We run city couriers who carry parcels all day on mixed motorcycles with boxes strapped on. We want one delivery motorcycle, 150 cc, with its own cargo box.

1. 2,000 a year, at a works cost of no more than 1,400 euros each, engine included.
2. The box locks, keeps rain out and takes a carton of 450 x 400 x 380 mm. It carries 25 kg. Its lid stays open by itself when the machine is parked.
3. Riders weigh up to 100 kg with kit and may stand on one footrest. Streets are potholed: allow three times the standing load at the wheels, with at least 90 mm of wheel travel in front and 50 mm behind.
4. No more than 2,300 mm long, 900 mm wide and 1,450 mm high. The bars turn at least 35 degrees each way.
5. No more than 140 kg with the box, without fuel or load.
6. At least 130 mm of ground clearance, empty.
7. At least 12 litres of petrol.
8. Fully loaded, it stops from 50 km/h within 25 m on a dry road, with no more than 200 N at the hand. One brake works by hand, one by foot.
9. It parks by itself on firm ground with a full box, sixty times a day.
10. The engine is contracted: a complete 28 kg unit giving up to 110 N·m at a splined output for 428 chain. It wants a final reduction of 2.5 to 3.2. Four lugs, 32 mm wide with M8 through holes, lie at (212, 78), (214, -64), (-22, 91) and (-26, -82) mm forward and up from the output. Its sump has four M8 threads, 30 x 56 mm apart.
11. Our depots stock 2.75-18 and 3.00-18 tyres.
12. The maker builds light motorcycles. Its lathes can't swing a whole wheel, and it has few people skilled in hand truing.

# The design

**What the street does to it**

At the mass limit, the machine with rider, fuel and cargo weighs about 275 kg. The front wheel carries half the machine (70 kg), 23 kg of rider and 5 kg of fuel, less about 4 kg lifted off by the cargo: roughly 900 N. Standing on the footrests with the box empty, the rider puts 41 kg there, and the wheel carries 1,140 N. A pothole makes that 3,400 N. The rear wheel, with a seated rider and a full box, carries 181 kg: 5.3 kN in a pothole.

Other cases:
- Rider on one footrest: 1,000 N, and 3,000 N in a deep pothole.
- Box and cargo at three times their weight: 32 kg x 9.81 x 3 = 940 N.
- Chain: 110 N·m on a 15-tooth sprocket of 30.5 mm radius = 3.6 kN.
- A panic stamp on the pedal: 500 N.

**Where the cargo sits**

The carton sets the box, and the rider sits between box and tank. That puts the box's centre about 0.21 m behind the rear axle. Moving the axle back under it would stretch the wheelbase from 1,300 to about 1,510 mm, and the machine would need 16 % more room to turn. I keep 1,300 mm, so 25 kg of cargo takes 25 x 0.21 / 1.3 = 4 kg off the front wheel.

**Main choices**

| Choice | Taken | Rejected, and why |
|---|---|---|
| Frame | Tubular spine and down tube, closed by the engine | Full cradle: two more tubes of about 0.5 m, 1.1 kg and four more joints. Pressed spine: large press tools for 2,000 a year |
| Brakes | 110 mm drums, by cable and rod | Disc: adds caliper, master cylinder, hose and fluid to the cost |
| Wheels | Cast, five spokes | Wire spokes: at 36 a wheel, 144,000 a year to lace and true by hand |
| Rear suspension | Two outside shocks | One central shock: needs the battery's space |
| Box | Plastic, 4 mm | 0.8 mm steel: about 9.5 kg against 5.7 kg for body and lid |

The cost limit decides the drums and the tube frame. Both use the maker's ordinary work and few bought parts.

**Frame round a given engine**

Spine, down tube and centre post are 32 x 3 mm tube; seat rails and stays are 25 x 2 mm. Bolted plates reach the front lugs and welded plates the rear ones. The engine enters from the right and is lifted 40 mm into place before the front plates go on. Short sleeves stop the engine and tank bolts from flattening the tubes.

**Steering and fork**

Rake is 30 degrees and fork offset 55 mm, so trail is (302 x sin 30 - 55) / cos 30 = 111 mm. The stem turns in two taper roller bearings, and a nut takes up their play.

The pothole pushes 3,400 x sin 30 = 1,700 N across the fork legs at the axle, 472 mm below the lower yoke. Each 30 mm stanchion with a 24 mm bore has a section modulus of 1,547 mm³: 850 x 472 / 1,547 = 259 MPa, and normalised C45 yields at about 340. The chromed tube runs directly in the aluminium slider. That saves two bushes a leg, but makes the slider the wearing part.

**Rear wheel and drive**

A box-tube swingarm carries the axle in slots, with 16 mm of chain adjustment. The sprockets have 43 and 15 teeth.

Wheel travel is 60 mm, 44 of it upwards. The two 22 N/mm shocks give about 40 N/mm at the wheel. Rider and cargo add about 1,040 N there, or 26 mm of sink, so the springs' preload must be set by test.

**Stopping it**

200 N at the fingers becomes 1,000 N in the cable (100 mm against 20 mm). The 70 mm arm and the cam's 8.7 mm half-width give 1,000 x 70 / (2 x 8.7) = 4.0 kN on each shoe. With a drum factor near 2 that is about 440 N·m before losses. Stopping in 25 m takes about 1,060 N at the road, or 320 N·m if the front brake did it all. An iron ring cast into each hub gives the linings their running face.

**A pedal under the exhaust**

The silencer runs low on the right, and the brake pedal passes under its pipe to reach the foot. This makes the pedal the lowest point, at about 157 mm. It sinks about 10 mm more before the shoes touch. The footrest bar rises over the same pipe and clears its clip by about 6 mm.

A rider with all his weight on one footrest in a deep pothole sizes that bar: 3,000 N at its end, 265 mm out from its plate, is 795 N·m. A 22 mm bar would see 760 MPa, far past yield. At 30 mm it sees 300 MPa, and S355 this thick yields at 345. The same load twists the plate between bar and sump bolts by 3,000 x 0.31 = 930 N·m. That is 330 MPa of shear in a 10 mm plate, where S355 takes about 200, but 134 MPa in the 16 mm one used. The worst sump bolt is pulled by about 12 kN; an M8 of class 8.8 has a proof load of 21 kN. The engine's own threads are to be tested under this load.

**Box, lid and stand as one problem**

The stand is on the left and the machine leans 12 degrees on it. The lid hinges on the left too, and opens to 100 degrees. Parked, it falls 22 degrees past upright onto its webbing stay. Hinged on the right, it would stand almost upright, where a gust could shut it.

**Pieces, materials and processes**

| Family | Material | Process and what it asks |
|---|---|---|
| Frame, swingarm, pedal, stand, handlebar | S355 tube, bar and plate; some S235 plates | Saw, bend, notch, laser cut, weld in jigs; bearing seats bored after welding |
| Rack | S235 tube, 16 x 2 mm and 12 x 1.5 mm | Bend and weld; bends of two diameters or more |
| Stem, axles, cams | 42CrMo4 | Turn; grind the stem's seats and the axles |
| Stanchions | C45 tube | Grind, hard chrome; plain outside |
| Wheels, sliders | A356 | Gravity die cast; draft; the rim stays as cast because it won't go on the lathe |
| Brake plates, shoes | A380 | Pressure die cast; even walls |
| Yokes, hand levers | 6061-T6 | Forge, then machine the fits |
| Tank | DC01, 1 mm; tunnel 1.5 mm | Deep draw two halves, weld round a tunnel |
| Mudguards, covers | ABS and PP | Injection mould; draft |
| Box and lid | HDPE; ASA | Rotomould; thermoform; round corners, tapered sides |

**Bought**

Engine unit, carburettor, tyres, chain, shocks, bearings, seals, linings, lamps, switches, gauges, battery, mirrors, lock, hinges and fasteners.

**Building it up**

1. Weld and coat the frame; press in the head bearings.
2. Fit stand, battery, engine, footrests, exhaust pipe and pedal.
3. Fit rear mudguard, swingarm, rear wheel, chain, brake rod and shocks.
4. Add silencer and tank.
5. Fit stem, yokes, fork legs, front mudguard and front wheel.
6. Fit handlebar, controls and headlamp; set the front brake's cable adjuster.
7. Add seat, covers, rack, box and lid.

**Check against the brief**

| Target | Verdict |
|---|---|
| 2,000 a year | Castings and moulds only for shapes that need them; hours at jigs and machines are still to be worked out |
| 1,400 euros | Not costed, which must be done before release; drums, tube frame and rotomoulded box serve it |
| Carton | Met: the mouth is 513 x 459 mm, about 439 mm wide past the lock; 436 mm deep inside, about 429 mm above the floor's bolt heads |
| Locked and rainproof | Lock fitted; the lid's seal is to be tested |
| Lid stays open | Met: 100 degrees, held by its stay |
| 25 kg cargo | Rack tube about 76 MPa at its rear overhang, where S235 yields at 235; whole rack to be tested |
| Rider on one footrest | Bar and plate stay below yield, even in a deep pothole: 3,000 N at the bar's end gives 300 MPa of S355's 345; the bar's weld at the plate's edge, where that stress peaks, and the engine's sump threads are to be tested |
| Potholes | Stanchions 259 MPa of about 340; their fatigue under the chrome, frame, swingarm and cast wheels to be tested |
| Wheel travel | Met: 110 mm front, 60 mm rear |
| Size | Met: 2,090 x 815 x 1,308 mm, lid shut |
| Steering | Met: 40 degrees each way |
| 140 kg | Met: 125 kg |
| Clearance | Met: about 157 mm, 147 mm with the pedal pressed until the shoes touch |
| 12 litres | About 13.5 litres estimated; to be tested by filling |
| Stopping | One brake by hand, one by foot: met. Distance to be tested: 440 N·m before losses, 320 needed |
| Parking | About 275 MPa in the stand leg, which yields at 345; repeated use to be tested; not met with a rider sitting on the parked machine |
| Engine and reduction | Met: all four lugs used; 43:15 = 2.87 |
| Tyres | Met: both on 18 inch rims |
| Maker's shop | No wheel goes on a lathe or is trued by hand; run-out of the cast rims is to be tested |

Weak spots, all still open; the stand must be changed before release:
- With the cable just taut, the front shoes touch only after 14 of the hand lever's 27 degrees, so the cable needs regular adjustment. The 13 degrees left pull only 4.5 mm of cable, which stretch and wear can use up before full braking, so the cable's adjuster is set to take up half of the idle 14 degrees. That leaves 20 degrees, or 7 mm; whether this is enough, and the drum true enough for the closer shoes, is to be tested. If 7 mm is too little, the lever needs a longer swing.
- The stand is sized for a parked machine, not for a rider sitting on it. Couriers will sit on it, and that need is missed. At 12 degrees of lean a rider's weight, about 1 m up, lies 0.21 m towards the stand, whose foot is 0.275 m out. That adds 981 x 0.21 / 0.275 = 750 N, about as much as the parked machine puts there, and takes the leg past yield. The leg, its pivot shaft and its stop pin must be thickened to carry machine, full box and rider together, and still leave room for the return spring beside them. Their sizes are to be worked out, for sixty parkings a day too, and the model doesn't have them.
- A full box lightens the steering. Handling is to be tested with it; if the front wanders, the box must move forward or the axle back.

design.py (build123d, millimetres) builds the pieces and their assembly, and ends with product, the parts list, where each made piece names the folder of its shop programs. Its other words: bodies: what moves as one, the first standing still; joins: how the copies of a body hold; joints: a tree, each at 0 in the pose drawn; flexible: thin and springy; stops: copies that meet at the end of a range; loops: pins that close a linkage; couples: gears, screws, belts and cables; followers: pushed along until they touch; rolls: how it runs on the floor; springs: their two ends; cables: drawn only; order: each copy with the way it comes from, and how far; show: about six seconds of the product at work; stands: false if it is held, hung or bolted down; along: threaded on before the wire is fixed; slings: cloth or cord fast to two bodies; in_place: wound, tied or threaded where it sits; carries: the load of its use; yearly: how many are made in a year; spec: the ratings, loads, sizes and flows of such a product. Part 1 of 4:

FILE: design.py
"""Delivery motorcycle, 150 cc, with a cargo box. x runs forward from the rear axle; the rider's right is -y."""
from collections import namedtuple
from functools import cache
from math import acos, asin, atan2, copysign, cos, degrees, dist, hypot, pi, radians, sin, tan

from build123d import *


RIGHT, LEFT = SIDES = (-1, 1)
X, Y, Z = Vector(1, 0, 0), Vector(0, 1, 0), Vector(0, 0, 1)
UP, CUT, FLIP = (Align.CENTER, Align.CENTER, Align.MIN), Mode.SUBTRACT, Rot(180, 0, 0)
# A tube's notches are (end, axis and diameter of the tube that it meets); its cross holes are (x, z, diameter).
Tube = namedtuple("Tube", "d wall path bend notches holes", defaults=(0, (), ()))


def at(point, y=0):
    """A point (x, z) of the side view, in space."""
    return Vector(point[0], y, point[1])


def spot(place, x=0, y=0, z=0):
    return (place * Pos(x, y, z)).position


def seen(point):
    return point.X, point.Z


def polar(start, length, angle):
    return start[0] + length * cos(radians(angle)), start[1] + length * sin(radians(angle))


def slope(start, end):
    return degrees(atan2(end[1] - start[1], end[0] - start[0]))


def tilted(point, angle, y=0):
    """A place whose x axis rises by the angle."""
    return Pos(at(point, y)) * Rot(0, -angle, 0)


def facing(side, point, y):
    """A place y out from the middle, whose z axis points out to that side."""
    return Pos(at(point, side * y)) * Rot(-90 * side, 0, 0)


def pairs(points, y):
    return [facing(side, point, y) for side in SIDES for point in points]


def cheeks(y, thickness):
    """Places for a flat plate on both sides, its inner face y out from the middle."""
    return [facing(RIGHT, (0, 0), y), facing(RIGHT, (0, 0), -y - thickness)]


def height(steps):
    return sum(length for _, length in steps)


def sized(points, d):
    return [(*point, d) for point in points]


# Stock and layout
THIN, PLATE, THICK, HEAVY = 3, 4, 6, 16
NOTCH_BACK, EDGE, M6_HOLE, M8_HOLE, COUNTERBORE, PRESS_FIT = 4, 0.5, 6.6, 8.5, 14, 0.05
CIRCLIP_T, CIRCLIP_GROOVE = 1.75, (42.5, 1.85)  # DIN 471 on a shaft of 45, and DIN 472 in a bore of 40
WHEELBASE, FRONT_R, REAR_R, RAKE, FORK_OFFSET = 1300, 302, 308, 30, 55
REAR_AXLE, PIVOT = (0, REAR_R), (426, 332)
HUB_GAP = 76  # half the room between fork legs and between swingarm arms
FORK = tilted((WHEELBASE, FRONT_R), RAKE)
STEM = FORK * Pos(-FORK_OFFSET, 0, 0)
LEG_UP, LEG_AHEAD = Plane(FORK).z_dir, Plane(FORK).x_dir
ARM, ARM_L = tilted(REAR_AXLE, slope(REAR_AXLE, PIVOT)), dist(REAR_AXLE, PIVOT)

# Frame
MAIN_D, MAIN_WALL, RAIL_D, RAIL_WALL, FRAME_Y = 32, 3, 25, 2, 100
RAIL_Y, OUTER_Y = FRAME_Y - RAIL_D / 2, FRAME_Y + THICK
HEAD_D, HEAD_BORE, HEAD_FROM, HEAD_L = 54, 42, 501, 164
HEAD_BEARING, WHEEL_BEARING = (25, 34, 47, 15), (15, 21.4, 35, 11)  # 32005 and 6202: bore, inner ring, outside, width
RACE_ANGLE = 16  # of the head bearings' tapered raceways
HEAD_SEAT, WHEEL_SEAT = ((d - 0.02, width) for *_, d, width in (HEAD_BEARING, WHEEL_BEARING))  # the middle of N7
TOP_TIE, MID_TIE, LOW_TIE = TIES = (440, 640), (440, 430), (388, 245)
SPINE_TOP, DOWN_TOP, DOWN_FOOT = seen(spot(STEM, z=630)), seen(spot(STEM, z=575)), (752, 346)
POST_TOP = polar(TOP_TIE, 50, slope(TOP_TIE, SPINE_TOP))
RAIL_KINK, RAIL_END, STAY_TOP, STAY_FOOT = (10, 640), (-220, 685), (135, 640), (410, 392)
TAIL_TIE_AT = polar(RAIL_END, 20, slope(RAIL_END, RAIL_KINK))
*DOWN_BOLTS, HORN_AT, TANK_FRONT = [polar(DOWN_FOOT, s, slope(DOWN_FOOT, DOWN_TOP)) for s in (18, 70, 300, 336)]
TANK_BOLTS = [TANK_FRONT, polar(MID_TIE, 185, slope(MID_TIE, POST_TOP))]
FRONT_LUGS, REAR_LUGS = [(722, 422), (724, 280)], [(488, 435), (484, 262)]
CRUSH_SLEEVE, CRUSH_HOLE = Tube(14, 2.5, [Y * -MAIN_D / 2, Y * MAIN_D / 2]), 14.2  # keeps a bolt from flattening the tube
BACKBONE = Tube(MAIN_D, MAIN_WALL, [at(TOP_TIE), at(SPINE_TOP)], notches=[(0, Y, MAIN_D), (-1, LEG_UP, HEAD_D)])
DOWN_TUBE = Tube(MAIN_D, MAIN_WALL, [at(DOWN_FOOT), at(DOWN_TOP)], notches=[(-1, LEG_UP, HEAD_D)],
                 holes=sized([*DOWN_BOLTS, TANK_FRONT], CRUSH_HOLE) + [(*HORN_AT, M6_HOLE)])
CENTRE_POST = Tube(MAIN_D, MAIN_WALL, [at(MID_TIE), at(POST_TOP)], holes=[(*TANK_BOLTS[1], CRUSH_HOLE)],
                   notches=[(0, Y, MAIN_D), (-1, at(SPINE_TOP) - at(TOP_TIE), MAIN_D)])
CROSS_TUBE = Tube(MAIN_D, MAIN_WALL, [Y * -FRAME_Y, Y * FRAME_Y])
SEAT_RAIL = Tube(RAIL_D, RAIL_WALL, [at(TOP_TIE), at(RAIL_KINK), at(RAIL_END)], 100, [(0, Y, MAIN_D)])
REAR_STAY = Tube(RAIL_D, RAIL_WALL, [at(STAY_FOOT), at(STAY_TOP)], notches=[(-1, X, RAIL_D)])
TAIL_TIE = Tube(RAIL_D, RAIL_WALL, [Y * -RAIL_Y, Y * RAIL_Y], notches=[(end, at(RAIL_END) - at(RAIL_KINK), RAIL_D) for end in (0, -1)])
GUSSET_EDGE = -((HEAD_D / 2) ** 2 - (MAIN_D / 2) ** 2) ** 0.5
HEAD_GUSSET = [*(seen(spot(STEM, GUSSET_EDGE, 0, z)) for z in (516, 640)), (830, 790), (835, 760), (906, 672), (926, 666), (948, 696)]
PIVOT_PLATE = [(468, 490), (468, 212), (365, 218), (335, 285), (245, 292), (196, 322), (204, 362), (250, 352), (275, 328), (385, 312), (385, 375), (360, 430), (385, 478)]
SHOCK_PLATE = [(220, 648), (0, 648), (-125, 672), (-125, 598), (-78, 590), (-72, 550), (30, 550), (62, 616), (135, 598), (220, 570)]
FRONT_ENGINE_PLATE = [(826, 478), (800, 486), (704, 430), (712, 405), (738, 372), (734, 312), (706, 284), (724, 258), (744, 274), (776, 360)]
REAR_ENGINE_PLATE = [(416, 462), (465, 470), (504, 446), (502, 421), (468, 416), (468, 280), (498, 272), (498, 255), (484, 247), (400, 220),
                     (364, 222), (364, 268), (446, 290), (446, 390), (416, 405)]
TAIL, TAIL_W, TAIL_LAMP_Z, REAR_INDICATOR = tilted((-290, 0), -90), 132, 695, (-214, 722)
TAIL_CHEEK = [(-300, 722), (-262, 722), (-226, 738), (-200, 736), (-178, 690), (-180, 662), (-222, 635), (-205, 540), (-236, 486),
              (-268, 505), (-280, 585), (-258, 640), (-266, 668), (-300, 668)]
TAIL_SCREWS = [TAIL * Pos(-TAIL_LAMP_Z, y, THIN) for y in (-30, 30)]
SEAT_STRAPS, SEAT_SCREW_Y, STRAP_W = (190, 349), 66, 30
SEAT_Z = TOP_TIE[1] + RAIL_D / 2 + PLATE
BATTERY, TRAY_T, TRAY_Z = (71, 114, 131), 2, 482  # 12 V 7 Ah case
TRAY_W = BATTERY[0] + 2 * TRAY_T
TRAY = Pos(TOP_TIE[0] - MAIN_D / 2 - TRAY_W / 2, 0, TRAY_Z) * Rot(0, 0, 90)
UNIT_STUDS = [(-37, 105), (0, 105), (37, 105)]  # regulator, ignition unit and fuse box on the tray

# Swingarm and shocks
ARM_W, ARM_H, ARM_WALL, ARM_CORNER, ARM_TAIL, ARM_NOSE = 20, 40, 3, 4, 48, 22
ARM_Y, ARM_OUT, BRACE_X, ADJUST = HUB_GAP + ARM_W / 2, HUB_GAP + ARM_W, 350, 16
SPINDLE_D, SPINDLE_HOLE, SPINDLE_THREAD = 14.95, 15.1, (14, 22)
PIVOT_TUBE_D, PIVOT_TUBE_L, PIVOT_BORE, BUSH, BUSH_FLANGE = 30, 195.5, 23, (20, 24, 25), (28, 2)
SWINGARM_SLEEVE = [(BUSH[0] - 0.06, 2 * FRAME_Y)]  # the spindle clamps it between the plates, and the bushes turn on it
ARM_BRACE = Tube(RAIL_D, RAIL_WALL, [Y * -HUB_GAP, Y * HUB_GAP])
TONGUE, TONGUE_AT = (25, 15, 11), 42  # takes the brake plate's torque
ADJUSTER, ADJUSTER_BACK = (44, 13.7, 32), 30  # fills the arm under the axle nut
AXLE_PLATE = [(-46, -15), (50, -15), (50, 15), (12, 20), (-2, 48), (-32, 48), (-46, 15)]
CHAIN_GUARD = [(-25, 135), (290, 135), (290, 72), (235, 72), (225, -10), (195, -10), (185, 72), (135, 72), (125, -10), (95, -10), (85, 72), (-88, 88), (-25, 116)]
CHAIN_GUARD_TOP, CHAIN_GUARD_T, CHAIN_GUARD_STUDS = 124, 1.5, [(110, 0), (210, 0)]
SHOCK_TOP, SHOCK_FOOT, SHOCK_Y, EYE_W = (111, 624), (-18, 338), 118, 20
SHOCK_L, SHOCK_SEATS = dist(SHOCK_TOP, SHOCK_FOOT), (112, 280)
SHOCKS = [tilted(SHOCK_FOOT, slope(SHOCK_FOOT, SHOCK_TOP) - 90, side * SHOCK_Y) for side in SIDES]
SHOCK_STUD = [(16, 10), (11.9, EYE_W + 0.4), (10, 17)]
STUD_Y = SHOCK_Y - SHOCK_STUD[1][1] / 2 - SHOCK_STUD[0][1]
SWING = (-2.1, 5.9)  # 16 mm of droop and 44 of bump at the axle
STROKE = [SHOCK_L - dist(SHOCK_TOP, polar(PIVOT, dist(PIVOT, SHOCK_FOOT), slope(PIVOT, SHOCK_FOOT) - turn)) for turn in SWING]

# Wheels: z is the axle and points to the drum
RIM = [(203, 9), (222, 23), (227, 28.5), (243.5, 28.5), (243.5, 24.5), (229.6, 23.5), (228.9, 15), (215, 7)]  # 18 x MT1.85 rim, ISO 4249-3; too large for the lathe, it stays as cast
SPOKES, SPOKE_OFFSET, SPOKE_W, VALVE_ANGLE, VALVE_HOLE = 5, 44, (36, 26), 130, 8.5
FRONT_HUB, REAR_HUB, HUB_R, HUB_BORE, HUB_FACE, REGISTER_D, CLIP_LAND = 49, 63, 68, 31, 16, 45, 5
DRUM_D, DRUM_SEAT, DRUM_FLOOR, DRUM_FROM, DRUM_W = 110, 118, 11, 18, 28
FLUTE, FLUTES = (8, 18), [polar((0, 0), 61.5, a) for a in range(0, 360, 45)]  # key the iron ring in the hub that is cast round it
DRUM_TOP, MAGNET_R, MAGNET = DRUM_FROM + DRUM_W, 62, (4, 3)  # passes the speed sensor
CUSHION, CUSHIONS = (20, 25), [polar((0, 0), 45, a) for a in range(0, 360, 90)]
COLLAR_D, COLLAR_BORE, COLLAR_L = 21, 15.2, HUB_GAP - REAR_HUB
HUB_COVER, HUB_COVER_T = [(0, 0), (26, 0), (64, 12), (67, 23)], 1
FRONT, REAR = HUBS = FORK * Plane((0, 0, 0), x_dir=Z, z_dir=Y).location, ARM * Rot(90, 0, 0)

# Final drive: 428 chain of 110 links
PITCH, ROLLER_D, LINKS, BIG_TEETH, SMALL_TEETH, CENTRES, CHAIN_Y, CHAIN_RISE = 12.7, 8.5, 110, 43, 15, 511.2, 60, 4
BIG_R, SMALL_R = (PITCH / 2 / sin(pi / n) for n in (BIG_TEETH, SMALL_TEETH))
RUN_ANGLE = degrees(acos((BIG_R - SMALL_R) / CENTRES))
BIG_WRAP, SMALL_WRAP = BIG_TEETH * (1 - RUN_ANGLE / 180), SMALL_TEETH * RUN_ANGLE / 180
RUN = (LINKS - BIG_WRAP - SMALL_WRAP) / 2
OUTPUT, SPLINE = polar(REAR_AXLE, CENTRES, CHAIN_RISE), (17, 20, 4)  # the engine's six splines: root, tip, width
SHROUD_H, SHROUD_BOLTS = 43, [(540, 298), (540, 390)]
DRIVE = facing(RIGHT, OUTPUT, 0) * Rot(0, 0, CHAIN_RISE + RUN_ANGLE + RUN * 360 / SMALL_TEETH)
WHEELS = FRONT * Rot(0, 0, 42), facing(RIGHT, REAR_AXLE, 0) * Rot(0, 0, CHAIN_RISE + RUN_ANGLE + 2 * 360 / BIG_TEETH)

# Drum brakes: x points to the torque slot
LINING_GAP, LINING_T, SHOE_W, SHOE_Z, EYE_T = 0.35, 4, 24, 32, 14
SHOE_R = DRUM_D / 2 - LINING_GAP - LINING_T
CAM_X, CAM_T, CAM_TURN, ANCHOR, SHOE_TIP = -36, 10, 4, (38, 0), (21, 13, 1)
SHOE_SPRINGS, SHOE_SPRING_L, SHOE_EDGE = (-19, 19), 50.8, 26
BACK_Z, CAM_BOSS, SENSOR_AT, SENSOR_BOSS = 48, (41, 56), polar((0, 0), MAGNET_R, 34), 8
CABLE_STOP, STOP_L, STOP_HOLE = Pos(26, -50) * Rot(0, 0, 18), 18, 8.2
FERRULE, CABLE_ADJUSTER = Pos(STOP_L / 2, 0, 12.5) * Rot(0, 90, 0), [(8, 45), (10, 10)]  # as the linings wear, its two nuts draw it back through the stop
CAM_D, CAM_SQUARE, LEVER_L, LEVER_T = 16, 13, 70, 8
LEVER_Z = CAM_BOSS[1] + 0.3
LEVER_OUT, SQUARE_L, ARM_THREAD = LEVER_Z + LEVER_T, LEVER_T - 1.5, (10, 12)
BRAKE_CAM, CAM_BLADE = [(20, 18), (CAM_D - 0.15, 15.5 + SQUARE_L), ARM_THREAD], 16.5
ANCHOR_EYE, ANCHOR_SEAT, EYE_ROOM = 15, 14, EYE_T + 0.6
ANCHOR_PIN = [(19, 2.5), (ANCHOR_EYE - 0.1, EYE_ROOM), (ANCHOR_SEAT + PRESS_FIT, 24)]  # its seat is knurled
BARREL, BARREL_EYE, BARREL_FLATS, CLIP_GROOVE = [(14, 10), (7.85, 11.5)], 5, 10, (18.4, 0.75, 6)
ROD_Y = LEVER_OUT + 0.1 + BARREL_EYE

# Pedal, stand and footrests
FOOT_PIVOT, FOOT_ROD, FOOT_Y, PEDAL_DROP, STAND_SWING, LEAN = (432, 234), 20, 120, 28, 110, 12
SLEEVE, SLEEVE_BORE, FOOT_HEAD, JOURNAL_L, PEDAL_SQUARE = [(28, 41.4)], 20, (32, 27.4), 42, 16
PEDAL_SHAFT = [FOOT_HEAD, (SLEEVE_BORE - 0.2, JOURNAL_L + SQUARE_L), ARM_THREAD]
STAND_SHAFT = [FOOT_HEAD, (SLEEVE_BORE - 0.2, JOURNAL_L), SPINDLE_THREAD]
STOP_PIN, POST_D, STOP_SPREAD = Tube(12, 0, [Z * 0, Z * 26]), 8, (180 - STAND_SWING) / 2
PEDAL_STOP, STAND_STOP = (polar(FOOT_PIVOT, (FOOT_ROD + STOP_PIN.d) / 2 / sin(radians(STOP_SPREAD)), 180 + a) for a in (STOP_SPREAD - PEDAL_DROP, -STOP_SPREAD))
SPRING_POST, SPRING_Y = polar(FOOT_PIVOT, 40, STAND_SWING / 2), 142  # the spring passes centre at half the stand's swing
PEDAL_POST, STAND_POST = polar(FOOT_PIVOT, 95.2, -PEDAL_DROP), polar(FOOT_PIVOT, 70.2, 180)
SPRING_SHIFTS = Pos(Y * 4), Pos()  # the pedal's spring keeps away from the silencer
PAD_AT, PAD_Y, PAD = (706, 270), 216, (60, 44)
BRAKE_PEDAL = Tube(FOOT_ROD, 0, [*(at(polar(FOOT_PIVOT, s, -PEDAL_DROP), -FOOT_Y) for s in (-28, 156)), at((622, 184), -PAD_Y),
                                 at((670, PAD_AT[1]), -PAD_Y), at((730, PAD_AT[1]), -PAD_Y)], 56, holes=[(*PEDAL_POST, POST_D)])
STAND_FOOT = tilted(FOOT_PIVOT, -STAND_SWING) * Pos(-at(FOOT_PIVOT)) * Rot(LEAN, 0, 0) * Pos(494, 275)  # swung down, it lies flat on the road
STAND_LEG = Tube(FOOT_ROD, 0, [*(at(polar(FOOT_PIVOT, s, 180), FOOT_Y) for s in (-28, 102)), *(spot(STAND_FOOT, 0, y, THICK + FOOT_ROD / 2) for y in (-35, 25))], 40,
                 holes=[(*STAND_POST, POST_D)])
STOP_SWITCH = tilted((LOW_TIE[0] - PLATE / 2, LOW_TIE[1] + MAIN_D / 2 + 15), -90, LEVER_T / 2 - LEVER_OUT)  # the pedal's arm holds its plunger in
ROD_FRONT, ROD_REAR = polar(FOOT_PIVOT, LEVER_L, 90), seen(spot(REAR, CAM_X, -LEVER_L))
ROD, ROD_L = tilted(ROD_REAR, slope(ROD_REAR, ROD_FRONT), -ROD_Y), dist(ROD_REAR, ROD_FRONT)
BRAKE_ROD, ROD_THREAD = Tube(6, 0, [X * -25, X * round(ROD_L + 14)]), 45
FOOTREST, SUMP_Z, FOOTREST_D, RUBBER = (529, 281), 250, 30, (46, 97)
FOOTREST_BAR = Tube(FOOTREST_D, 0, [Vector(FOOTREST[0], side * y, z) for side in SIDES for y, z in
                                    ((310, FOOTREST[1]), (195, FOOTREST[1]), (75, SUMP_Z - HEAVY - FOOTREST_D / 2))[::-side]], 60)
SUMP_BOLTS = [(x, y) for x in (572, 602) for y in (-28, 28)]
PILLIONS = [Plane(at((222, 336), side * OUTER_Y), x_dir=at(polar((0, 0), 1, 130)), z_dir=Y * side).location for side in SIDES]
PEG_L, PEG_W, PEG_R, PEG_HOLE, CLEVIS_W, CLEVIS = 122, 22, 12, 8.2, 28.6, [(-14, -9), (14, -9), (14, 28), (-14, 28)]

# Fork: heights are measured up the leg from the axle
FORK_Y, BUMP, DROOP, LOCK = HUB_GAP + 20, 90, 20, 40
STANCHION_D, STANCHION_BORE, STANCHION_THREAD = 29.94, 24, (25, 20)
SLIDER_TOP, SLIDER_FLOOR, SCREW_SEAT, SLIDER_BORE = 290, 45, 30, 30  # too deep for the boring bar, the bore is sized by a second drill
SEAL_SEAT, SEAL_W, FOOT_WASHER, CAP_WASHER = (40, 13.5), 8, (12, 8.2, 1), (30, 25.2, 2)  # DIN 7603 sealing washers
SEAL_TOP = SLIDER_TOP - SEAL_SEAT[1] + SEAL_W
SLIDER = [(0, -32), (11, -31), (15, -10), (19.5, 40), (19.5, 240), (24, 255), (24, SLIDER_TOP + 1), (0, SLIDER_TOP + 2)]
LOWER_YOKE, TOP_YOKE, YOKE_T, STEM_D, STEM_TOP_D = 472, 680, 26, 25, 22
FORK_BUSH, FORK_BUSH_BORE, BUSH_FLATS, FORK_CAP, CAP_HEX = [(29.5, 4), (25, 14)], 14.5, 27, [(25, 16)], (30, 7)  # the gaps round the rod and its head damp the rebound
STANCHION_FOOT, FORK_TOP = SLIDER_FLOOR + BUMP + FORK_BUSH[0][1], TOP_YOKE + YOKE_T
REBOUND_SPRING, REBOUND_NECK = (21, 15, 24), 3  # outside, inside, length; its end coil grips the rod's neck, and the bush meets it at full droop
REBOUND_FOOT = SLIDER_FLOOR + BUMP + height(FORK_BUSH) + DROOP
DAMPER_ROD = [(14, REBOUND_FOOT - SLIDER_FLOOR + REBOUND_SPRING[2] - REBOUND_NECK), (REBOUND_SPRING[1] + 0.1, REBOUND_NECK), (23.6, 12)]
DAMPER_THREAD = (8, 17)
OIL_WAY, OIL_PORT, OIL_PORT_Z = (10, 114), 5, 22  # a leg's 100 ml of oil rise through the rod, until the bush shuts the port near full bump
SPRING_FOOT, SPRING_TOP = SLIDER_FLOOR + height(DAMPER_ROD), FORK_TOP + CAP_WASHER[2] - FORK_CAP[0][1]
YOKE = [(-82, 20), (-58, 56), (-20, 124), (38, 118), (38, 76), (4, 52)]
PINCH_X, PINCH_Y, SLIT, DISC_X, DISC_Y = 25, FORK_Y + 16, 2, 4, 120
STEERING_STEM = [(32, 4), (STEM_D + PRESS_FIT, YOKE_T), (STEM_D - 0.02, HEAD_L + 3), (24, 15), (STEM_TOP_D - 0.05, YOKE_T - 3), (20, 15)]
HEAD_SHIM, SHIM_BORE = [(31, 3)], 25.2  # the adjusting nut presses the upper one on its cone until the play is gone
STOP_SCREWS = [polar((-FORK_OFFSET, 0), 40, side * (LOCK + degrees(asin((13 + THICK) / 2 / 40)))) for side in SIDES]

# Handlebar, 7/8 inch, and lamps
BAR_D, BAR_X, CLAMP_Y, CLAMP_SPAN, CLAMP, RISER_H, CAP_H, CLAMP_GAP = 22.2, -28, 38, 36, (52, 26), 26, 16, 1
BAR_UP = FORK_TOP + THIN + RISER_H + CLAMP_GAP / 2
CLAMP_BOLTS = [(BAR_X + x * CLAMP_SPAN / 2, side * CLAMP_Y) for side in SIDES for x in (-1, 1)]
HANDLEBAR = Tube(BAR_D, 2, [p for side in SIDES for p in (Vector(745, side * 360, 1014), Vector(898, side * 148, 1042), spot(FORK, BAR_X, side * 85, BAR_UP))[::-side]], 45)
GRIP_L, PERCH_IN, PERCH_PINCH, HAND_PIVOT, NIPPLE, HAND_LEVER_T = 120, 175, (-12, -21), (0, 36), 20, 8
NIPPLE_AT, LEVER_HOLE, WIRE_SLOT, LEVER_FACED, LEVER_SWING = polar(HAND_PIVOT, NIPPLE, 90), 6.2, 3, 18, 27
BAR_ENDS = [(HANDLEBAR.path[end], (HANDLEBAR.path[end] - HANDLEBAR.path[knee]).normalized()) for end, knee in ((0, 1), (-1, -2))]
PERCHES = [Plane(end - out * PERCH_IN, x_dir=out, z_dir=(out * out.Z - Z) * side).location for side, (end, out) in zip(SIDES, BAR_ENDS)]

HAND_LEVER = [(-9, 27), (9, 27), (22, 57), (55, 74), (104, 82), (153, 95), (151, 105), (102, 94), (48, 88), (14, 70), (-9, 70)]
MIRRORS = [Pos(spot(perch, -14, 18, 0) + Z * 26) * Rot(0, 0, turn) for perch, turn in zip(PERCHES, (-88, 140))]
LAMP_BRACKET_W, LAMP_PIVOT, LAMP_AT, LAMP_D = 150, (112, 628), (1100, 912), 164
LAMP_EAR = [(40, 715), (76, 715), (76, 680), (130, 640), (124, 606), (70, 600), (46, 572), (26, 572), (26, 660), (40, 674)]
GAUGE_SCREWS, GAUGE_AT, GAUGE_D = [(52, -25), (52, 25)], (112, 738), 84

# Exhaust
CYLINDER = tilted((632, 335), -15)
PORT, PORT_BOLTS = CYLINDER * Pos(84, -40, 205) * Rot(0, 90, 0), [(-27, 0), (27, 0)]
SILENCER_Y, PIPE_D, SILENCER_T, NECK_D, CLIP_W = 178, 32, 1.2, 32.5, 18
PORT_RING = (39, 31, 3)  # as crushed from 4
SILENCER = tilted((530, 226.5), 177, -SILENCER_Y) * FLIP
SILENCER_SHAPE = [(0, NECK_D / 2), (36, NECK_D / 2), (290, 33), (712, 39), (736, PIPE_D / 2), (746, PIPE_D / 2)]  # inside: length, radius
BAFFLE_X, HANGER_BOLT = 500, (262, 310)
EXHAUST_PIPE = Tube(PIPE_D, 1.5, [PORT.position, spot(PORT, z=98), spot(SILENCER, -200), spot(SILENCER, 28)], 64)
TAIL_PIPE = Tube(PIPE_D, 1.5, [X * (BAFFLE_X + 60), X * 750])
SILENCER_POST, POST_THREAD = Tube(18, 0, [Z * 0, Z * (SILENCER_Y - PLATE / 2 - OUTER_Y)]), (8, 16)
CARB = Pos(604, 0, 556) * Rot(0, -90, 0)
KICK_AT, KICK_TOP, KICK_Y = (497, 300), (532, 520), 168
GEAR_AT, CLUTCH_ARM, CLUTCH_REACH = (565, 285), Pos(600, -88, 440), 40

# Tank rows: bottom point, top point, half width. Both ends run out in the tunnel; the step between the long slanted rows is the knee crease.
TANK = [((428, 662), (422, 680), 24), ((431, 661), (427, 724), 52), ((438, 660), (438, 772), 69), ((456, 660), (458, 802), 79), ((512, 660), (490, 826), 86),
        ((590, 660), (520, 841), 93), ((670, 660), (552, 853), 98), ((735, 660), (584, 863), 102), ((775, 661), (622, 874), 117), ((812, 664), (700, 890), 124),
        ((850, 672), (790, 897), 118), ((890, 700), (843, 884), 96), ((916, 748), (879, 836), 56), ((921, 772), (900, 807), 24)]
WELD_GAP, TANK_T, TUNNEL, TUNNEL_W, TUNNEL_T = 0.1, 1, tilted((420, 700), 15.5) * FLIP, 67, 1.5
TANK_RUBBER = [(14, (TUNNEL_W - MAIN_D) / 2), (24, 4.5)]
TUNNEL_SIDE = [(418, 710), (422, 696), (426, 658), (462, 658), (464, 600), (496, 600), (512, 656), (820, 657), (868, 672), (886, 630),
               (920, 630), (902, 700), (922, 750), (921, 790), (896, 820), (890, 839)]
FILLER, FILLER_NECK, FILLER_THREAD = Pos(765, 0, 884), [(46, 16)], (36, 1.5)
TAP, TAP_BOSS, TAP_HOLE, TAP_THREAD = Pos(590, 56, 656), [(20, 18)], 20.3, (12, 1.25)

# Seat rows: x at the foot, x at the top, half width, height of the seam, height of the top
SEAT = [(92, 96, 100, 772, 796), (104, 108, 122, 764, 812), (150, 156, 134, 742, 800), (220, 232, 135, 723, 781),
        (290, 308, 130, 720, 775), (350, 375, 118, 738, 777), (408, 434, 98, 765, 788)]
VINYL, SEAT_BASE = 1, [(120, -105), (290, -118), (396, -88), (396, 88), (290, 118), (120, 105)]
SEAT_ARCH = tilted((SEAT_BASE[0][0], 0), -20) * FLIP  # clears the rear mudguard
SEAT_SCREWS = [(x, side * SEAT_SCREW_Y) for x in SEAT_STRAPS for side in SIDES]
SEAT_RIBS = [Pos(252, k * SEAT_SCREW_Y / 3) for k in range(-3, 4)]

# Covers and mudguards
WALL, PANEL_H, COVER_H, COVER_CROWN, COVER_TOP = 2.5, 10, 24, 260, (350, 580)
SIDE_PANEL = [(144, 616), (168, 653), (562, 653), (560, 628), (525, 561), (486, 455), (376, 436), (306, 471), (208, 543)]
SIDE_COVER = [(147, 617), (170, 651), (560, 651), (556, 630), (490, 620), (430, 597), (460, 574), (494, 565), (436, 495), (308, 517), (212, 547)]
VENTS = [[(462, 596), (535, 612), (530, 598)], [(466, 588), (526, 590), (519, 575)]]
PANEL_SCREWS, COVER_SCREWS = [(398, 458), (454, 472)], [(250, 590), (400, 560)]
PANEL_PEG, GROMMET_HOLE = (205, 612), 14
GUARD_Y, GUARD_T, GUARD_CORNER, GUARD_DEPTH, GROMMET_T, WELL_NUT_D = 60, 3, 38, 135, 3, 13
FRONT_CROWN, FRONT_GUARD_BOLTS = [(290, 134), (46, 326), (-224, 252), (-290, 186)], [(-34, 262), (34, 262)]
FRONT_HEM = [(340, 160), (284, 160), (272, 144), (153, 192), (70, 212), (-32, 235), (-140, 219), (-277, 146), (-316, 146), (-326, 162), (-380, 162)]
REAR_CROWN, REAR_GUARD_BOLTS = [(310, 466), (0, 678), (-304, 492), (-325, 470)], [(-108, 610), (-243, 505)]
REAR_HEM = [(340, 485), (232, 485), (120, 570), (-10, 597), (-130, 568), (-240, 462), (-392, 423), (-402, 442), (-450, 442)]
GUARD_SPACER = Tube(14, 3.5, [Z * 0, Z * (FRAME_Y - GUARD_Y - GROMMET_T)])

# Rack and box
RACK, RACK_D, RACK_WALL, RACK_BEND = tilted((0, 776), -4), 16, 2, 32
RACK_Y, RACK_AHEAD = FRAME_Y + 2 * PLATE + RACK_D / 2, Plane(RACK).x_dir
HOOP_X, POST_X, RACK_BOLTS = spot(RACK, 62).X, spot(RACK, -24).X, [(-72, 626), (18, 613)]
RACK_HOOP = Tube(RACK_D, RACK_WALL, [Vector(HOOP_X, side * RACK_Y, z) for side in SIDES for z in (640, 860)[::-side]], RACK_BEND)
RACK_LOOP = Tube(RACK_D, RACK_WALL, [spot(RACK, x, side * RACK_Y) for side in SIDES for x in (62, -448)[::-side]], RACK_BEND, [(0, Z, RACK_D), (-1, Z, RACK_D)])
RACK_POST = Tube(RACK_D, RACK_WALL, [at((POST_X, 635)), spot(RACK, -24)], notches=[(-1, RACK_AHEAD, RACK_D)])
RACK_LEG = Tube(RACK_D, RACK_WALL, [at((-214, 652)), spot(RACK, -288)], notches=[(-1, RACK_AHEAD, RACK_D)])
RACK_BRACE = Tube(12, 1.5, [at((POST_X, 704)), at((-130, 720)), spot(RACK, -176)], RACK_BEND, [(0, Z, RACK_D), (-1, RACK_AHEAD, RACK_D)])
RACK_FOOT = [(78, 672), (-20, 668), (-238, 694), (-226, 644), (-190, 658), (-110, 642), (-84, 610), (30, 598), (50, 628), (78, 634)]
RACK_STRAPS, RACK_STRAP_L, BOX_BOLT_Y = (-398, -172, -24), 330, 148
BOX_X, BOX_SIZE, BOX_WALL, BOX_DRAFT, BOX_CORNER, BOX_FLANGE = -224, (534, 480, 444), 4, 1.5, 30, 17
BOX = RACK * Pos(BOX_X, 0, RACK_D / 2 + PLATE)
BOX_BOLTS = [(x - BOX_X, side * BOX_BOLT_Y) for x in RACK_STRAPS for side in SIDES]
LID_SIZE, LID_T, LID_DRAFT, LID_CORNER, LID_Z, LID_OPEN = (547, 493, 36), 3, 4, 37, BOX_SIZE[2] + 7, 100
SEAL_BULB = 10.5  # the lid's edge squeezes it by a third on the box's flange
SKIN_SCATTER = 0.35  # the formed lid's outside is not on the tool
HINGE_X, HINGE_AT, RIVET_X = (-150, 150), (LID_SIZE[1] / 2 + 14.5, BOX_SIZE[2] + 6), (-16, 16)
LOCK_AT, BOX_LEAF, REAR_WALL = (Rot(0, 0, turn) * Pos(0, BOX_SIZE[k] / 2, 0) * Rot(-90 - BOX_DRAFT, 0, 0) * Pos(0, -420, 0) for turn, k in ((180, 1), (0, 1), (90, 0)))
LID_LEAF = Pos(0, LID_SIZE[1] / 2, 0) * Rot(LID_DRAFT - 90, 0, 0) * Pos(0, -14, SKIN_SCATTER)
LOCK_HOLE, RIVET_HOLE = (19.4, 16.3), 4.2  # a cam lock's 19 x 16 hole with two flats
LID = BOX * Pos(0, 0, LID_Z)
STAY_Y, STAY_LOOP = -100, 250  # the stay hangs inside the rear wall and is taut when the lid is open
STAY_ON_BOX, STAY_ON_LID = Pos(0, STAY_Y, 0) * REAR_WALL, Pos(-222, STAY_Y, LID_SIZE[2])
KEEPER_W, KEEPER_T, KEEPER_L, KEEPER_REACH = 36.5, 3, 32, 24  # its lip ends over the lock's axis, so a pull on the lid can't turn the hook
KEEPER = Pos(KEEPER_REACH, 32 - LID_SIZE[1] / 2, LID_SIZE[2] - LID_T - KEEPER_W / 2) * Plane((0, 0, 0), x_dir=-Y, z_dir=-X).location
KEEPER_HOLES = [(-8, 16), (8, 16)]
KEEPER_RIVETS = [KEEPER * facing(LEFT, hole, KEEPER_W / 2 + LID_T) for hole in KEEPER_HOLES]

# Metric fasteners by size: across flats, hexagon head, nut, thin nut, locknut
METRIC = {5: (8, 3.5, 4.7, 2.7, 6.2), 6: (10, 4, 5.2, 3.2, 7), 8: (13, 5.3, 6.8, 4, 9.2), 10: (16, 6.4, 8.4, 5, 11.4),
          14: (21, 8.8, 12.8, 7, 17), 20: (30, 12.5, 18, 10, 24), 24: (36, 15, 21.5, 12, 28)}


# Features and families of pieces
def boss(place, d, length, draft=0, mode=Mode.ADD):
    """A round boss on the piece in hand, from a place along its z axis."""
    with Locations(place):
        if draft:
            Cone(d / 2, d / 2 - length * tan(radians(draft)), length, align=UP, mode=mode)
        else:
            Cylinder(d / 2, length, align=UP, mode=mode)


def bore(place, d, depth):
    """A hole in the piece in hand, from a place against its z axis."""
    with Locations(place):
        Cylinder(d / 2, depth, align=(Align.CENTER, Align.CENTER, Align.MAX), mode=CUT)


def block(place, length, width, height, corner=0, draft=0, mode=Mode.ADD):
    """A rectangular pad on the piece in hand, from a place along its z axis."""
    with BuildPart(mode=Mode.PRIVATE) as pad:
        with BuildSketch():
            RectangleRounded(length, width, corner) if corner else Rectangle(length, width)
        extrude(amount=height, taper=draft)
    with Locations(place):
        add(pad.part, mode=mode)


def rounded(outline, corner, holes=()):
    way = 1 if sum(a[0] * b[1] - b[0] * a[1] for a, b in zip(outline, [*outline[1:], outline[0]])) > 0 else -1
    with BuildSketch() as sketch:
        Polygon(*outline[::way], align=None)
        if corner:
            fillet(sketch.vertices(), corner)
        for x, y, d in holes:
            with Locations((x, y)):
                Circle(d / 2, mode=CUT)
    return sketch.sketch


def grown(sketch, by):
    return Face(sketch.wire().offset_2d(by)) if by else sketch


def oblong(length, width):
    return [(x * length / 2, y * width / 2) for x, y in ((-1, -1), (1, -1), (1, 1), (-1, 1))]


def mirrored(half):
    return [*half, *((x, -y) for x, y in half[::-1])]


def two_flats(d, flats):
    with BuildSketch() as sketch:
        Circle(d / 2)
        Rectangle(2 * d, flats, mode=Mode.INTERSECT)
    return sketch.sketch


def mill_flats(z, length, across, count=2):
    block([Rot(0, 0, k * 360 / count) * Pos(0, across / 2 + 5, z) for k in range(count)], 30, 10, length, mode=CUT)


def plate(outline, thickness, holes=(), corner=6):
    with BuildPart() as piece:
        extrude(rounded(outline, corner, holes), thickness)
    return piece.part


def channel(outline, width, thickness, holes=(), place=Pos(), corner=4):
    """Sheet bent to a U, web on z = 0. Outline and holes are those of its flanges, as they lie when it is in place."""
    with BuildPart() as piece:
        with BuildSketch(Plane.YZ):
            with Locations((0, 400)):
                RectangleRounded(width, 800, 2 * thickness)
                RectangleRounded(width - 2 * thickness, 800 - 2 * thickness, thickness, mode=CUT)
        extrude(amount=900, both=True)
        add(place.inverse() * facing(RIGHT, (0, 0), -width) * plate(outline, 2 * width, holes, corner), mode=Mode.INTERSECT)
    return piece.part


def turned(steps, hole=0):
    """Steps of (diameter, length) from z = 0 up, both ends chamfered."""
    with BuildPart() as piece:
        for k, (d, length) in enumerate(steps):
            boss(Pos(0, 0, height(steps[:k])), d, length)
        rims = piece.edges().filter_by(GeomType.CIRCLE).group_by(Axis.Z)
        chamfer(rims[0] + rims[-1], EDGE)
        if hole:
            Hole(hole / 2)
    return piece.part


def revolved(profile, corner=0):
    with BuildPart() as piece:
        revolve(Plane.XZ * rounded(profile, corner))
    return piece.part


def ring(outside, inside, length):
    with BuildPart() as piece:
        boss(Pos(), outside, length)
        Hole(inside / 2)
    return piece.part


def centre_line(spec):
    """A notched end stops short of the other tube's axis, so that its ears are blunt."""
    path = list(spec.path)
    for end, _, _ in spec.notches:
        path[end] += (spec.path[1 if end == 0 else -2] - path[end]).normalized() * NOTCH_BACK
    return path


def tube(spec):
    path = centre_line(spec)
    with BuildPart() as piece:
        with BuildLine():
            FilletPolyline(*path, radius=spec.bend) if spec.bend else Line(*path)
        with BuildSketch(Plane(path[0], z_dir=path[1] - path[0])):
            Circle(spec.d / 2)
            if spec.wall:
                Circle(spec.d / 2 - spec.wall, mode=CUT)
        sweep()
        for end, axis, d in spec.notches:
            bore(Plane(spec.path[end], z_dir=axis).offset(50), d, 100)
        for x, z, d in spec.holes:
            bore(facing(LEFT, (x, z), path[0].Y + spec.d), d, 2 * spec.d)
    return piece.part


# Frame
def make_head_tube():
    with BuildPart() as piece:
        add(turned([(HEAD_D, HEAD_L)], HEAD_BORE))
        bore([Pos(0, 0, HEAD_L), FLIP], *HEAD_SEAT)
    return piece.part


def make_backbone():
    return tube(BACKBONE)


def make_down_tube():
    return tube(DOWN_TUBE)


def make_centre_post():
    return tube(CENTRE_POST)


def make_cross_tube():
    return tube(CROSS_TUBE)


def make_seat_rail():
    return tube(SEAT_RAIL)


def make_rear_stay():
    return tube(REAR_STAY)


def make_tail_tie():
    return tube(TAIL_TIE)


def make_crush_sleeve():
    return tube(CRUSH_SLEEVE)


def make_head_gusset():
    return plate(HEAD_GUSSET, THIN)


def make_steering_stop():
    return plate(oblong(22, 30), THICK, corner=2)


def pivot_plate(stop):
    holes = [(*PIVOT, SPINDLE_HOLE), (*FOOT_PIVOT, SLEEVE[0][0] + 0.2), (*SPRING_POST, POST_D), (*stop, STOP_PIN.d + 0.2), *sized([MID_TIE, LOW_TIE], M8_HOLE)]
    return plate(PIVOT_PLATE, THICK, holes + sized(PANEL_SCREWS, 5), 10)


def make_right_pivot_plate():
    return pivot_plate(PEDAL_STOP)


def make_left_pivot_plate():
    return pivot_plate(STAND_STOP)


def make_shock_plate():
    return plate(SHOCK_PLATE, PLATE, [(*SHOCK_TOP, 16.2), *sized(RACK_BOLTS, M8_HOLE), (*REAR_GUARD_BOLTS[0], M6_HOLE), (*PANEL_PEG, GROMMET_HOLE)])


def make_front_engine_plate():
    return plate(FRONT_ENGINE_PLATE, PLATE, sized(DOWN_BOLTS + FRONT_LUGS, M8_HOLE))


def make_rear_engine_plate():
    return plate(REAR_ENGINE_PLATE, PLATE, sized(REAR_LUGS, M8_HOLE) + sized([MID_TIE, LOW_TIE], MAIN_D + 0.2))


def make_seat_strap():
    return plate(oblong(STRAP_W, 2 * FRAME_Y - 6), PLATE, [(0, side * SEAT_SCREW_Y, M6_HOLE) for side in SIDES], 0)


def make_tail_bracket():
    with BuildPart() as piece:
        add(channel(TAIL_CHEEK, TAIL_W, THIN, [(*TAIL_TIE_AT, RAIL_D + 0.2), (*REAR_INDICATOR, M8_HOLE), (*REAR_GUARD_BOLTS[1], M6_HOLE)], TAIL))
        bore([TAIL.inverse() * screw for screw in TAIL_SCREWS], M6_HOLE, THIN)
    return piece.part


def make_battery_tray():
    return channel(oblong(BATTERY[1] - 4, 2 * (SEAT_Z - PLATE - TRAY_Z)), TRAY_W, TRAY_T, corner=0)


def make_shock_stud():
    return turned(SHOCK_STUD)


def make_pivot_sleeve():
    return turned(SLEEVE, SLEEVE_BORE)


def make_stop_pin():
    return tube(STOP_PIN)


def make_switch_tab():
    return plate(mirrored([(-12, 13), (15, 13)]), PLATE, [(0, 0, 10.5)], 2)


# Swingarm
def make_swingarm_arm():
    with BuildPart() as piece:
        with BuildSketch(Plane.YZ.offset(-ARM_TAIL)):
            RectangleRounded(ARM_W, ARM_H, ARM_CORNER)
            offset(amount=-ARM_WALL, mode=CUT)
        extrude(amount=ARM_TAIL + round(ARM_L) + ARM_NOSE)
        with BuildSketch(Plane.XZ):
            SlotCenterToCenter(ADJUST, SPINDLE_HOLE)
            with Locations((ARM_L, 0)):
                Circle(PIVOT_TUBE_D / 2 + 0.1)
        extrude(amount=ARM_W, both=True, mode=CUT)
    return piece.part


def make_pivot_tube():
    with BuildPart() as piece:
        add(turned([(PIVOT_TUBE_D, PIVOT_TUBE_L)], PIVOT_BORE))
        bore([Pos(0, 0, PIVOT_TUBE_L), FLIP], BUSH[1], BUSH[2] + 2)
    return piece.part


def make_swingarm_sleeve():
    return turned(SWINGARM_SLEEVE, COLLAR_BORE)


def make_arm_brace():
    return tube(ARM_BRACE)


def make_axle_plate():
    with BuildPart() as piece:
        with BuildSketch():
            add(rounded(AXLE_PLATE, 6, [(*seen(spot(ARM.inverse(), *at(SHOCK_FOOT))), 16.2)]))
            SlotCenterToCenter(ADJUST, SPINDLE_HOLE + 0.2, mode=CUT)
        extrude(amount=THICK)
    return piece.part


def make_torque_lug():
    return plate(oblong(*TONGUE[:2]), TONGUE[2], corner=0)


def make_adjuster_block():
    with BuildPart() as piece:
        with Locations((ADJUSTER[0] / 2 - ADJUSTER_BACK, 0)):
            Box(*ADJUSTER)
        bore(facing(LEFT, (0, 0), ARM_W), SPINDLE_HOLE, 2 * ARM_W)
        bore(Rot(0, 90, 0), 6, ADJUSTER_BACK)
    return piece.part


def make_adjuster_cap():
    return plate(oblong(ARM_H, ARM_W), PLATE, [(0, 0, M6_HOLE)], ARM_CORNER)

def make_chain_guard():
    """An angle over the chain's top run; its legs lie on the inside of the left arm."""
    with BuildPart() as piece:
        add(channel(CHAIN_GUARD, 2 * HUB_GAP, CHAIN_GUARD_T, sized(CHAIN_GUARD_STUDS, M6_HOLE), Pos(0, 0, CHAIN_GUARD_TOP) * FLIP))
        split(bisect_by=Plane.XZ.offset(CHAIN_Y - 13))
    return piece.part


def spindle_steps(half_grip):
    return [SPINDLE_THREAD, (SPINDLE_D, 2 * half_grip - 5), SPINDLE_THREAD]


def make_pivot_spindle():
    return turned(spindle_steps(OUTER_Y))


def make_rear_axle():
    return turned(spindle_steps(ARM_OUT + THICK))


def make_front_axle():
    return turned(spindle_steps(2 * FORK_Y - HUB_GAP))

# Wheels and final drive
def valve_seat(hand):
    return Rot(0, 0, hand * VALVE_ANGLE) * Pos(RIM[-1][0], 0, 0) * Rot(0, 90, 0)


def wheel_form(profile):
    """The inside corners of rim and drum are rounded."""
    with BuildPart() as piece:
        with BuildSketch(Plane.XZ) as section:
            add(rounded(profile, 0))
            fillet(section.vertices().filter_by(lambda v: abs(v.Y) in (DRUM_FLOOR, RIM[5][1], RIM[7][1])), 2)
        revolve()
    return piece.part


@cache
def wheel_casting(depth, hand, cushions=False):
    """Rim, five grooved spokes that leave the hub off centre, and a hub round the drum ring, with stock in its bearing seats."""
    nose = depth + CLIP_LAND * cushions
    hub = [(HUB_R, -9), (HUB_R - 2, 13 - depth), (HUB_R - 8, 13 - depth), (HUB_R - 12, 0), (26.5, 0), (24.5, -nose), (HUB_BORE / 2, -nose),
           (HUB_BORE / 2 - 1.5, 6), (0, 6), (0, HUB_FACE), (24, HUB_FACE), (27, DRUM_FLOOR), (DRUM_D / 2 - 2, DRUM_FLOOR), (DRUM_D / 2, DRUM_FROM),
           (DRUM_D / 2, DRUM_TOP), (HUB_R - 2, DRUM_TOP), (HUB_R, 9)]
    with BuildPart() as windows:
        with BuildSketch(Plane.XY.offset(10)) as gaps:
            Circle(RIM[0][0] - 1)
            Circle(HUB_R + 1, mode=CUT)
            with PolarLocations(0, SPOKES), Locations((0, hand * SPOKE_OFFSET)):
                Polygon(*mirrored([(30, SPOKE_W[0] / 2), (210, SPOKE_W[1] / 2)]), align=None, mode=CUT)
            fillet(gaps.vertices().filter_by(lambda v: hypot(v.X, v.Y) > 150), 18)
            fillet(gaps.vertices().filter_by(lambda v: hypot(v.X, v.Y) < 100), 6)
        extrude(amount=-10, taper=8)
        with BuildSketch(Plane.XY.offset(9)):
            with PolarLocations(0, SPOKES), Locations((132, hand * SPOKE_OFFSET)):
                SlotOverall(120, 12)
        extrude(amount=-3, taper=35)
        mirror(about=Plane.XY)
    with BuildPart() as piece:
        add(wheel_form(mirrored(RIM) + hub))
        add([windows.part, Pos(0, 0, DRUM_FROM) * make_drum_ring()], mode=CUT)
        if cushions:
            block([Rot(180, 0, slope((0, 0), c)) * Pos(42, 0, -1) for c in CUSHIONS], 45, 32, depth - 10, 6, 2)
            boss([Pos(*c, THICK - depth) for c in CUSHIONS], CUSHION[0] - 1.5, depth - THICK, 1.5, CUT)
    return piece.part


def wheel(depth, hand, cushions=False):
    (seat, wide), land = WHEEL_SEAT, CLIP_LAND * cushions
    with BuildPart() as piece:
        add(wheel_casting(depth, hand, cushions))
        bore(Pos(0, 0, HUB_FACE), seat, wide)
        bore(Pos(0, 0, wide - depth), seat, wide + land)
        bore(valve_seat(hand) * Pos(0, 0, 2), VALVE_HOLE, 20)
        if cushions:
            bore([Pos(*c, THICK - depth) * FLIP for c in CUSHIONS], *CUSHION)
            add(Pos(0, 0, -depth - land) * ring(REGISTER_D + 8, REGISTER_D, land + THICK + 0.5), mode=CUT)
            add(Pos(0, 0, -depth - 0.3) * FLIP * ring(REGISTER_D + 8, *CIRCLIP_GROOVE), mode=CUT)
        else:
            bore(Pos(MAGNET_R, 0, DRUM_TOP), MAGNET[0] + 0.1, MAGNET[1])
    return piece.part


def make_front_wheel():
    return wheel(FRONT_HUB, 1)


def make_rear_wheel():
    return wheel(REAR_HUB, -1, True)


def make_drum_ring():
    with BuildPart() as piece:
        add(ring(DRUM_SEAT, DRUM_D, DRUM_W))
        bore([Pos(*flute, DRUM_W) for flute in FLUTES], *FLUTE)
    return piece.part


def spacer_steps(depth):
    return [(COLLAR_D, depth + HUB_FACE - 2 * WHEEL_BEARING[3])]


def make_front_spacer():
    return turned(spacer_steps(FRONT_HUB), COLLAR_BORE)


def make_rear_spacer():
    return turned(spacer_steps(REAR_HUB), COLLAR_BORE)


def make_axle_collar():
    return turned([(COLLAR_D, COLLAR_L)], COLLAR_BORE)


def hub_cover_section():
    with BuildSketch() as section:
        Polygon(*HUB_COVER, (0, HUB_COVER[-1][1]), align=None)
        fillet(section.vertices().filter_by(lambda v: 0 < v.X < HUB_COVER[-1][0] - 1), 5)
    return section.sketch


def make_hub_cover():
    with BuildPart() as piece:
        revolve(Plane.XZ * hub_cover_section())
        offset(amount=HUB_COVER_T, openings=piece.faces().sort_by(Axis.Z)[-1])
        Hole(COLLAR_BORE / 2)
    return piece.part


def sprocket(teeth, radius):
    seat = ROLLER_D / 2 + 0.15
    flank = polar((0, 0), seat, 120)
    with BuildSketch() as sketch:
        Circle(radius + 4)
        with PolarLocations(radius, teeth):
            Circle(seat, mode=CUT)
            Polygon(*mirrored([flank, polar(flank, 9, 30)]), align=None, mode=CUT)
    return sketch.sketch


def make_rear_sprocket():
    with BuildPart() as piece:
        with BuildSketch():
            add(sprocket(BIG_TEETH, BIG_R))
            Circle(REGISTER_D / 2 + 0.1, mode=CUT)
            with Locations(CUSHIONS):
                Circle(M8_HOLE / 2, mode=CUT)
            with PolarLocations(55, 4, 45):
                Circle(14, mode=CUT)
        extrude(amount=THICK)
    return piece.part


def splined(play=0):
    root, tip, width = (size + play for size in SPLINE)
    with BuildSketch() as sketch:
        with PolarLocations(root / 2, 6):
            Rectangle(width, width)
        Circle(root / 2)
        Circle(tip / 2, mode=Mode.INTERSECT)
    return sketch.sketch


def make_front_sprocket():
    with BuildPart() as piece:
        with BuildSketch():
            add(sprocket(SMALL_TEETH, SMALL_R))
            add(splined(0.1), mode=CUT)
        extrude(amount=THICK)
    return piece.part


# Brakes
@cache
def brake_plate_casting():
    """Its inner face is z = 0. Two webs tie cam, axle and anchor together, and rise to the buttressed cheeks of the torque slot."""
    web, top, cam = TONGUE[1] / 2 + 2.8, HUB_GAP - BACK_Z, [z - BACK_Z for z in CAM_BOSS]
    cheek, floor = top - 3, top - TONGUE[2] - 1
    with BuildPart() as piece:
        boss(Pos(), 2 * HUB_R - 2, PLATE, 2)
        block(Pos(0, HUB_R - 3), 20, 6, PLATE, 2, 0.7)  # gate pad
        boss(Pos(), 25, top, 2)
        boss(FLIP, 23, BACK_Z - HUB_FACE, 2)
        for place, inward, outward in ((Pos(CAM_X, 0), -cam[0], cam[1]), (Pos(*ANCHOR), BACK_Z - SHOE_Z - EYE_ROOM / 2, floor)):
            boss(place, 25, outward, 2)
            boss(place * FLIP, 25, inward, 2)
        boss(Pos(*SENSOR_AT), 16, SENSOR_BOSS, 2)
        block([Pos(0, side * web) * Rot(turn, 0, 0) for side in SIDES for turn in (0, 180)], 72, 6, 6.5, 2, 1.5)
        block([Pos(30, side * web) for side in SIDES], 66, 6, cheek, 2, 1.5)
        block([Pos(x, side * (web + 6)) for x in (TONGUE_AT, 59) for side in SIDES], 5.5, 12, cheek, 2, 1.5)
        block(Pos(59, 0), 5.5, 2 * web, floor, draft=1.5)
        block([CABLE_STOP * Pos(0, side * 4.8) for side in SIDES], STOP_L, 6.5, 19, 2, 1.5)
        for x, y, d in [(0, 0, 12.8), (CAM_X, 0, 14.2), (*ANCHOR, 12.2), (*SENSOR_AT, 5.6)]:
            boss([Pos(x, y), Pos(x, y) * FLIP], d, BACK_Z - HUB_FACE, -1.5, CUT)
    return piece.part


def make_brake_plate():
    with BuildPart() as piece:
        add(brake_plate_casting())
        for x, y, d in [(0, 0, SPINDLE_HOLE), (CAM_X, 0, CAM_D), (*ANCHOR, ANCHOR_SEAT), (*SENSOR_AT, 8)]:
            with Locations((x, y)):
                Hole(d / 2)
        bore(CABLE_STOP * FERRULE, STOP_HOLE, STOP_L)
    return piece.part


@cache
def brake_shoe_casting():
    """A rim on a web, with a toe for the cam, and an eye of half the width that laps the other shoe's on the anchor pin."""
    toe = CAM_T / 2 + SHOE_TIP[2]
    with BuildPart() as piece:
        add(revolved([(SHOE_R - 4, 0), (SHOE_R + 0.8, 0), (SHOE_R + 0.4, SHOE_W / 2), (SHOE_R - 3, SHOE_W / 2)]))
        split(bisect_by=Plane((0, 14, 0), z_dir=(0, 1, -0.04)))
        with BuildSketch():
            Polygon((-48, toe + 1), (-28, toe + 1), (-26, SHOE_EDGE), (26, SHOE_EDGE), (27, 16), (48, 16), (48, 60), (-48, 60), align=None)
            Circle(SHOE_R - 2, mode=Mode.INTERSECT)
            with Locations([(x, SHOE_EDGE + 4) for x in SHOE_SPRINGS]):
                Circle(2, mode=CUT)
        extrude(amount=2.8)
        block(Pos(CAM_X, toe + 3), 23, 6, EYE_T / 2, 1, 1)
        mirror(about=Plane.XY)
        block(Pos(ANCHOR[0] - 1, 10), 17, 20, EYE_T / 2, 3, 3)
        boss(Pos(*ANCHOR), ANCHOR_EYE + 8, EYE_T / 2, 2)
        boss(Pos(*ANCHOR), ANCHOR_EYE - 1.6, EYE_T / 2, -3, CUT)
    return piece.part


def make_brake_shoe():
    with BuildPart() as piece:
        add(brake_shoe_casting())
        Cylinder(SHOE_R, 2 * SHOE_W, mode=Mode.INTERSECT)
        with Locations(ANCHOR):
            Hole(ANCHOR_EYE / 2)
    return piece.part


def make_shoe_tip():
    return plate(oblong(*SHOE_TIP[:2]), SHOE_TIP[2], corner=1)


def make_brake_cam():
    with BuildPart() as piece:
        add(turned(BRAKE_CAM))
        mill_flats(0, CAM_BLADE, CAM_T)
        mill_flats(height(BRAKE_CAM[:2]) - SQUARE_L, SQUARE_L, CAM_SQUARE, 4)
    return piece.part


def arm(shaft_d, square):
    hub = shaft_d / 2 + 8
    with BuildPart() as piece:
        with BuildSketch():
            Circle(hub)
            Polygon((-hub, 0), (-9, -LEVER_L), (9, -LEVER_L), (hub, 0), align=None)
            RectangleRounded(square + 0.2, square + 0.2, 2, mode=CUT)
            with Locations((0, -LEVER_L)):
                Circle(9)
                Circle(4, mode=CUT)
        extrude(amount=LEVER_T)
    return piece.part


def make_brake_arm():
    return arm(CAM_D, CAM_SQUARE)
